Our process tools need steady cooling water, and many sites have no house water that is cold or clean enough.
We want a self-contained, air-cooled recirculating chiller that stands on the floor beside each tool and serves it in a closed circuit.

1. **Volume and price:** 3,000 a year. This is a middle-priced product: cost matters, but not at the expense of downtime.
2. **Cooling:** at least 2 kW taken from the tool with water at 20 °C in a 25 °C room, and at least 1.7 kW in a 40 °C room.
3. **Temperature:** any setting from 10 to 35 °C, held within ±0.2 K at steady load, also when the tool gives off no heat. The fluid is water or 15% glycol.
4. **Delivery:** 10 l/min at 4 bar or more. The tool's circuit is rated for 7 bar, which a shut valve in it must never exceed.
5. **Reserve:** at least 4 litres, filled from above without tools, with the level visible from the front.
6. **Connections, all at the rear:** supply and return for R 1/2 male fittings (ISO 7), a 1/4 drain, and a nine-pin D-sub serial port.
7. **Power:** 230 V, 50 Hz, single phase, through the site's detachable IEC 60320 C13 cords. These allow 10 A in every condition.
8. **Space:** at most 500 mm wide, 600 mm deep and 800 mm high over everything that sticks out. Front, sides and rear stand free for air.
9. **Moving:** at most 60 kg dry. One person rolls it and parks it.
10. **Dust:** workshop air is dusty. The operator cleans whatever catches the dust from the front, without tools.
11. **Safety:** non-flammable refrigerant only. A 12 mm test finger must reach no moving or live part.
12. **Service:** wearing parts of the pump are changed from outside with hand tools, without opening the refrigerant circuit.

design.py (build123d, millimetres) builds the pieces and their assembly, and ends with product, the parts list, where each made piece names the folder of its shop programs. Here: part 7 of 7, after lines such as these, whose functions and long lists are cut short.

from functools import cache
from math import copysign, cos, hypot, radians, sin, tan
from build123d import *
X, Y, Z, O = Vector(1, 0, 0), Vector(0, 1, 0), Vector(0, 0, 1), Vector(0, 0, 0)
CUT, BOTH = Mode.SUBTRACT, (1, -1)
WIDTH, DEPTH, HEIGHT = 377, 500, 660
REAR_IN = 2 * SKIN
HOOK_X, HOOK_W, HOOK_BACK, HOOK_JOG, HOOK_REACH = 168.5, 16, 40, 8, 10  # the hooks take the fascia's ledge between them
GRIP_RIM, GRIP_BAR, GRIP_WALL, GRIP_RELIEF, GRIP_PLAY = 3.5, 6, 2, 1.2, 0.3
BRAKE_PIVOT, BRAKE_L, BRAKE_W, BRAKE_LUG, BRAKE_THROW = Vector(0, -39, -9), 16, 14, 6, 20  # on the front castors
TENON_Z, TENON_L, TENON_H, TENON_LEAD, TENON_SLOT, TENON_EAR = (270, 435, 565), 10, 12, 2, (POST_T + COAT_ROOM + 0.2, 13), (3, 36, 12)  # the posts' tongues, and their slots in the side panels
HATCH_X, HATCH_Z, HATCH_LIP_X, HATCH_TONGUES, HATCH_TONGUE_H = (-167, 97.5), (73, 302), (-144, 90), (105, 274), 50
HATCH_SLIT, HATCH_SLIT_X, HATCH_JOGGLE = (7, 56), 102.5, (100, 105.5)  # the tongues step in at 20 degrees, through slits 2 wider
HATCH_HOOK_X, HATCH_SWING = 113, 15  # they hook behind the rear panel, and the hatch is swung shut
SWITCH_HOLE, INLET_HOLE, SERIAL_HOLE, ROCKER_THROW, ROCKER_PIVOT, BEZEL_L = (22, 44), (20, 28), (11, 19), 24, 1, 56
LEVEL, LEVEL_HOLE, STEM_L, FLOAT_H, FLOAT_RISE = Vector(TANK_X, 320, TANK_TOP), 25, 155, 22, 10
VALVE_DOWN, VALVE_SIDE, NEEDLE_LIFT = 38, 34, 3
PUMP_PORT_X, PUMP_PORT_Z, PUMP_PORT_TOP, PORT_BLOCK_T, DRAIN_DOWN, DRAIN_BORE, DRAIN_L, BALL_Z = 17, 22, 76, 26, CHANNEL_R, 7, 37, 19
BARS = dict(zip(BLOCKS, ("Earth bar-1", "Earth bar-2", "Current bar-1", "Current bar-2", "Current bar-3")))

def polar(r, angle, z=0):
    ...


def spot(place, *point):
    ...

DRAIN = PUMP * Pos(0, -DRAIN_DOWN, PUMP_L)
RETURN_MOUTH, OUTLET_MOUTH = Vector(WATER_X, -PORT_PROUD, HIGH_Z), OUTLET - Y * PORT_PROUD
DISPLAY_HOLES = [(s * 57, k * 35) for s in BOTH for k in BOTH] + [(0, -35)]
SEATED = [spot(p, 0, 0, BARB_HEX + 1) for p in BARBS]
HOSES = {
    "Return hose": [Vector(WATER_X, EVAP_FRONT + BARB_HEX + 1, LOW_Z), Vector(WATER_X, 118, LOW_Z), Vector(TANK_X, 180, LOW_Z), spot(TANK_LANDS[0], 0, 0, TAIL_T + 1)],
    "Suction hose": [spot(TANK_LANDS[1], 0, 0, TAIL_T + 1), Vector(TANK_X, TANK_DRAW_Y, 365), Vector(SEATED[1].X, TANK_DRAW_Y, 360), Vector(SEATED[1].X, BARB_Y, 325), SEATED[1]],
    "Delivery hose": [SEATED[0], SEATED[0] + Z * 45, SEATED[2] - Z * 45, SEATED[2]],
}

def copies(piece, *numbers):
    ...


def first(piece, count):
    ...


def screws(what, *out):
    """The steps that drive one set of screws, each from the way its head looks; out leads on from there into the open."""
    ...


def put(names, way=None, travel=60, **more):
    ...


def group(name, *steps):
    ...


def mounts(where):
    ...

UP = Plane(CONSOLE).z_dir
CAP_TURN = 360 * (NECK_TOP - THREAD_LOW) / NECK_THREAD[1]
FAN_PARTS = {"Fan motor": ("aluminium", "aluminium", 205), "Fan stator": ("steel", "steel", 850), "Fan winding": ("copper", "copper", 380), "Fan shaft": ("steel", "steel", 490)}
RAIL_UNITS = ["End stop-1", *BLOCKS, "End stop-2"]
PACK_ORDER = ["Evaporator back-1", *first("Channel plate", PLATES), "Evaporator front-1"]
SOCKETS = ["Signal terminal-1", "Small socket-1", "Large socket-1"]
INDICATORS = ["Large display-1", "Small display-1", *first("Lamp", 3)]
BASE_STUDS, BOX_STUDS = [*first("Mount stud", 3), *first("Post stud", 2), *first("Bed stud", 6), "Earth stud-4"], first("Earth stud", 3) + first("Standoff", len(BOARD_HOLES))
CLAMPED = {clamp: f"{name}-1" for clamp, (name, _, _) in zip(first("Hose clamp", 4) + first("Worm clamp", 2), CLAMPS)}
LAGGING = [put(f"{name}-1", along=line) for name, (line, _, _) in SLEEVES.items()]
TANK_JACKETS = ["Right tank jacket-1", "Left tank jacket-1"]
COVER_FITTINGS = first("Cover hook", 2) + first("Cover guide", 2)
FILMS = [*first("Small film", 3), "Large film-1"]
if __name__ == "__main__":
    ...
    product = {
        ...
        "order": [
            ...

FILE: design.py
            *[put([f"Valve clip-{k}", f"Valve clip liner-{k}"], in_place="opened") for k in (1, 2)], *screws("valve clips"), put(first("Valve coil", 2), Z, 45),
            group("shroud", put("Shroud-1"), put("Fan guard-1", -Y), *screws("guard")),
            group("fan wheel", put("Fan bush-1"), put("Fan-1", Y)),
            group("fan unit",
                  put("Fan stay-1"), put([f"{name}-1" for name in FAN_PARTS] + first("Fan bearing", 2), -Y), *screws("fan motor"),
                  put("@shroud", Y), *screws("stay"), put("@fan wheel", Y, 100), put("Fan washer-1", Y), put("Lock nut M5-5", Y)),

            put("@fan unit", path=[Y * -12, Z * 560]), *screws("shroud", Y * -40), *screws("stay feet", Y * -40),
            group("deck", put("Deck-1"), put("Clip standoff-1", Y, 15), put(["Run capacitor-1", "Capacitor terminals-1"], Z), put("Nut M8-1", -Z)),
            put("@deck", Z, 300), *screws("deck"), *screws("stay arm"),
            put(["Hot gas clip-1", "Hot gas clip liner-1"], in_place="opened"), *screws("hot gas clip"),
            group("outlet",
                  put("Manifold-1"), put("Barb gasket-3", -Z), put("Hose barb-3", -Z), put("Plug gasket-2", Z), put("Water pressure sensor-1", Z),
                  put("Probe gasket-1", Y), put("Water thermistor-1", Y), put("Manifold wrap-1", in_place="wound")),
            # The short delivery hose goes straight onto the pump, and the loose outlet straight into the hose, before the rear wall comes
            put("Delivery hose-1", Z), *[put(clamp, along="Delivery hose-1") for clamp in first("Worm clamp", 2)], put("@outlet", Z),
            group("rear wall",
                  put("Rear panel-1"), put("Clinch nut M5-1", Y), put(FILMS + mounts("rear"), Y), put(first("Rail", 2), Y), put(first("Rivet", 4), -Y), put("Pipe clip-1", -X, 20)),
            put("@rear wall", -Y, 320), *screws("rear"), *screws("rail"), put(copies("Washer M5", 1, 2, 4, 5), -Y), put(first("Bolt M5", 2), -Y), put(first("Dome nut", 2), -Y),
            group("tank", put("Tank-1"), put("Tank tail-1", -Y), put("Tank tail-2", -Z), *[put(name, X * s, 100) for name, s in zip(TANK_JACKETS, BOTH)], put(["Level stem-1", "Float-1"], Z, 170)),
            group("saddle", put("Tank band-1"), put("Tank strap-1", Z)),
            put("@tank", path=[Z * 30, Y * 18, Z * 250]), put("@saddle", Z, 260), *screws("band"), *screws("strap", Y * -24, Z * 260), put(mounts("strap"), Z),
            *[put(name, in_place="threaded") for name in ("Return hose-1", "Suction hose-1")],  # bent in by hand and pushed onto their tails
            *[put(clamp, along=CLAMPED[clamp]) for clamp in first("Hose clamp", 4)],
            *LAGGING[3:], put("Nozzle wrap-1", in_place="wound"),  # all sleeves are slit, laid on and glued shut
            put("Front panel-1", Y), put(first("Panel screw", 4), -Y, 16),
            group("controller", put("Main board-1"), put(SOCKETS, -X)),
            group("power entry", put("Power plate-1"), put(["Mains switch-1", "Rocker-1"], -Y), put("Mains inlet-1", -Y), *screws("inlet")),
            group("electrics",
                  put("Electrical box-1"), put(BOX_STUDS[:1] + BOX_STUDS[3:], X), put(BOX_STUDS[1:3], -Z),
                  *[put(name, -X, 120) for name in ("Lock washer-1", "Nut M4-3")], *[put(names, path=[Z * 15, X * -90]) for names in (copies("Lock washer", 2, 3), copies("Nut M4", 4, 5))],
                  put(["Cable bush-1", "Strain relief-1"], -X), put(["Cable bush-2", *mounts("floor")], Z, 250), put(mounts("wall"), X),
                  put("@controller", path=[X * -0.2, Y * 12, X * -130]), *screws("board"),
                  put(["Noise filter-1", "Filter terminals-1"], -X, 120), put(["Power supply-1", "Supply terminals-1"], -X, 120),
                  put([*first("Relay", 3), "Terminal rail-1", "Fan capacitor-1"], -X, 120), *screws("gear"), put(first("Supply screw", 2), X, 12), *screws("terminal rail"),
                  *[put([name, BARS[name]] if name in BARS else name, -X, 120) for name in (*RAIL_UNITS, "Neutral bridge-1", "Line bridge-1")],
                  put("Serial socket-1", -Y), put(first("Jack post", 2), -Y), put(first("Nut M3", 2), Y, 10),
                  put(["Blank plate-1", "Option film-1", "Hole plug-1"], -Y), *screws("blank"), put("@power entry", -Y), *screws("power")),
            put("@electrics", Z, 260), *screws("box floor", X * -60), *screws("box side"), *screws("bracket ear"), put("Capacitor boot-1", Z),
            group("display", put("Display board-1"), put(INDICATORS, UP)),
            group("console", put("Fascia-1"), put("@display", -UP, 30), put(first("Board screw", len(DISPLAY_HOLES)), -UP, 20), put("Lens-1", UP), put("Overlay-1", UP), put("Neck seal-1", -UP)),
            put("@console", UP, 100), *screws("fascia"),
            group("pump hatch", put("Hatch-1"), put("Hatch ring-1", -Y)),
            put("@pump hatch", turn={"at": [HATCH_SLIT_X + HATCH_SLIT[0] / 2, REAR_IN, HATCH_Z[0]], "axis": Z, "angle": HATCH_SWING}, path=[polar(-10, HATCH_SWING), Y * -60]), *screws("hatch"),
            group("right wall", put("Right side-1"), put(copies("Grip", 1, 2), X)),
            group("left wall", put("Left side-1"), put(copies("Grip", 3, 4), -X)),
            *[put(f"@{side} wall", path=[Y * -(TENON_L + 2), X * (60 * s)]) for side, s in zip(("right", "left"), BOTH)],
            *screws("side rear"), *screws("side foot"), put("Washer M5-3", -Y), put("Bolt M5-3", -Y),
            group("lid", put("Top cover-1"), put(COVER_FITTINGS, -Z)),
            put("@lid", path=[Y * -(HOOK_REACH + 5), Z * 60]), *screws("top"),
            put("Strainer-1", UP), put("Cap-1", UP), put(first("Port plug", 2), -Y),
            group("filter", put("Filter frame-1"), put(["Filter mesh-1", *first("Magnet", 4)], -Y)),
            put("@filter", Y),
        ],
        "show": [
            {"move": {"brake 1": BRAKE_THROW, "brake 2": BRAKE_THROW, "return plug": 40, "outlet plug": 40, "cap": CAP_TURN}, "seconds": 0.9}, {"move": {"float": FLOAT_RISE}, "seconds": 0.3}, {"move": {"cap": 0}, "seconds": 0.7},
            {"move": {"mains switch": ROCKER_THROW}, "seconds": 0.3}, {"light": True, "seconds": 0.3},
            {"move": {"fan": 2520, "pump": 2880, "compressor": 2880, "expansion valve": NEEDLE_LIFT / 2, "hot gas valve": -NEEDLE_LIFT / 2}, "seconds": 3, "steady": True},
            {"move": {"mains switch": 0}, "seconds": 0.2}, {"light": False, "seconds": 0.1},
            {"move": {"dust filter": 80, "drain": 90}, "seconds": 0.7}, {"move": {"dust filter": 0, "drain": 0}, "seconds": 0.5},
        ],
        "spec": {
            "size": [WIDTH + 2 * GRIP_BAR, DEPTH + 30, HEIGHT + 33],  # over grips, drain and cap
            "grams": 53000,  # with refrigerant and oil, without water
            # Both ports are cut parallel (Rp), and take the same R 1/2 fittings
            "mates": [["Return port-1", "Rc1/2", RETURN_MOUTH, -Y], ["Manifold-1", "Rc1/2", OUTLET_MOUTH, -Y], ["Drain valve-1", "Rc1/4", spot(DRAIN, 0, 0, DRAIN_L), -Y]],
            "volts": 230, "watts": 1950, "bar": 4.4, "range_c": [5, 40], "rpm": 2850, "meets": ["water", "15% ethylene glycol", "R407C"],
            "wetted": ["Tank-1", *first("Tank tail", 2), "Strainer-1", "Pump casing-1", "Pump cover-1", "Impeller-1", "Relief poppet-1", "Relief spring-1", "Relief plug-1", "Manifold-1", "Return port-1", "Water nozzle-1", "Sensor boss-1",
                       *first("Hose barb", 3), *PACK_ORDER, *[f"{name}-1" for name in HOSES]],
            "loads": [{"in": "Pump casing-1", "bar": 7}, {"in": "Manifold-1", "bar": 7}, {"in": "Hairpin-1", "bar": 30}, {"in": "Discharge pipe-1", "bar": 30}, {"in": "Suction pipe-1", "bar": 16}],
            "flows": [
                {"of": "water", "bar": 4.4, "in": SEATED[1], "out": OUTLET_MOUTH + Y * 13, "bore": 3},
                {"of": "water", "bar": 0, "in": RETURN_MOUTH + Y * 13, "out": SEATED[1], "bore": 1},
                {"of": "water", "bar": 2.2, "in": SEATED[1], "out": spot(DRAIN, 0, 0, DRAIN_L - 4), "open": {"drain": 90}, "shut": {"drain": 0}, "bore": 3},
            ],
        },
    }
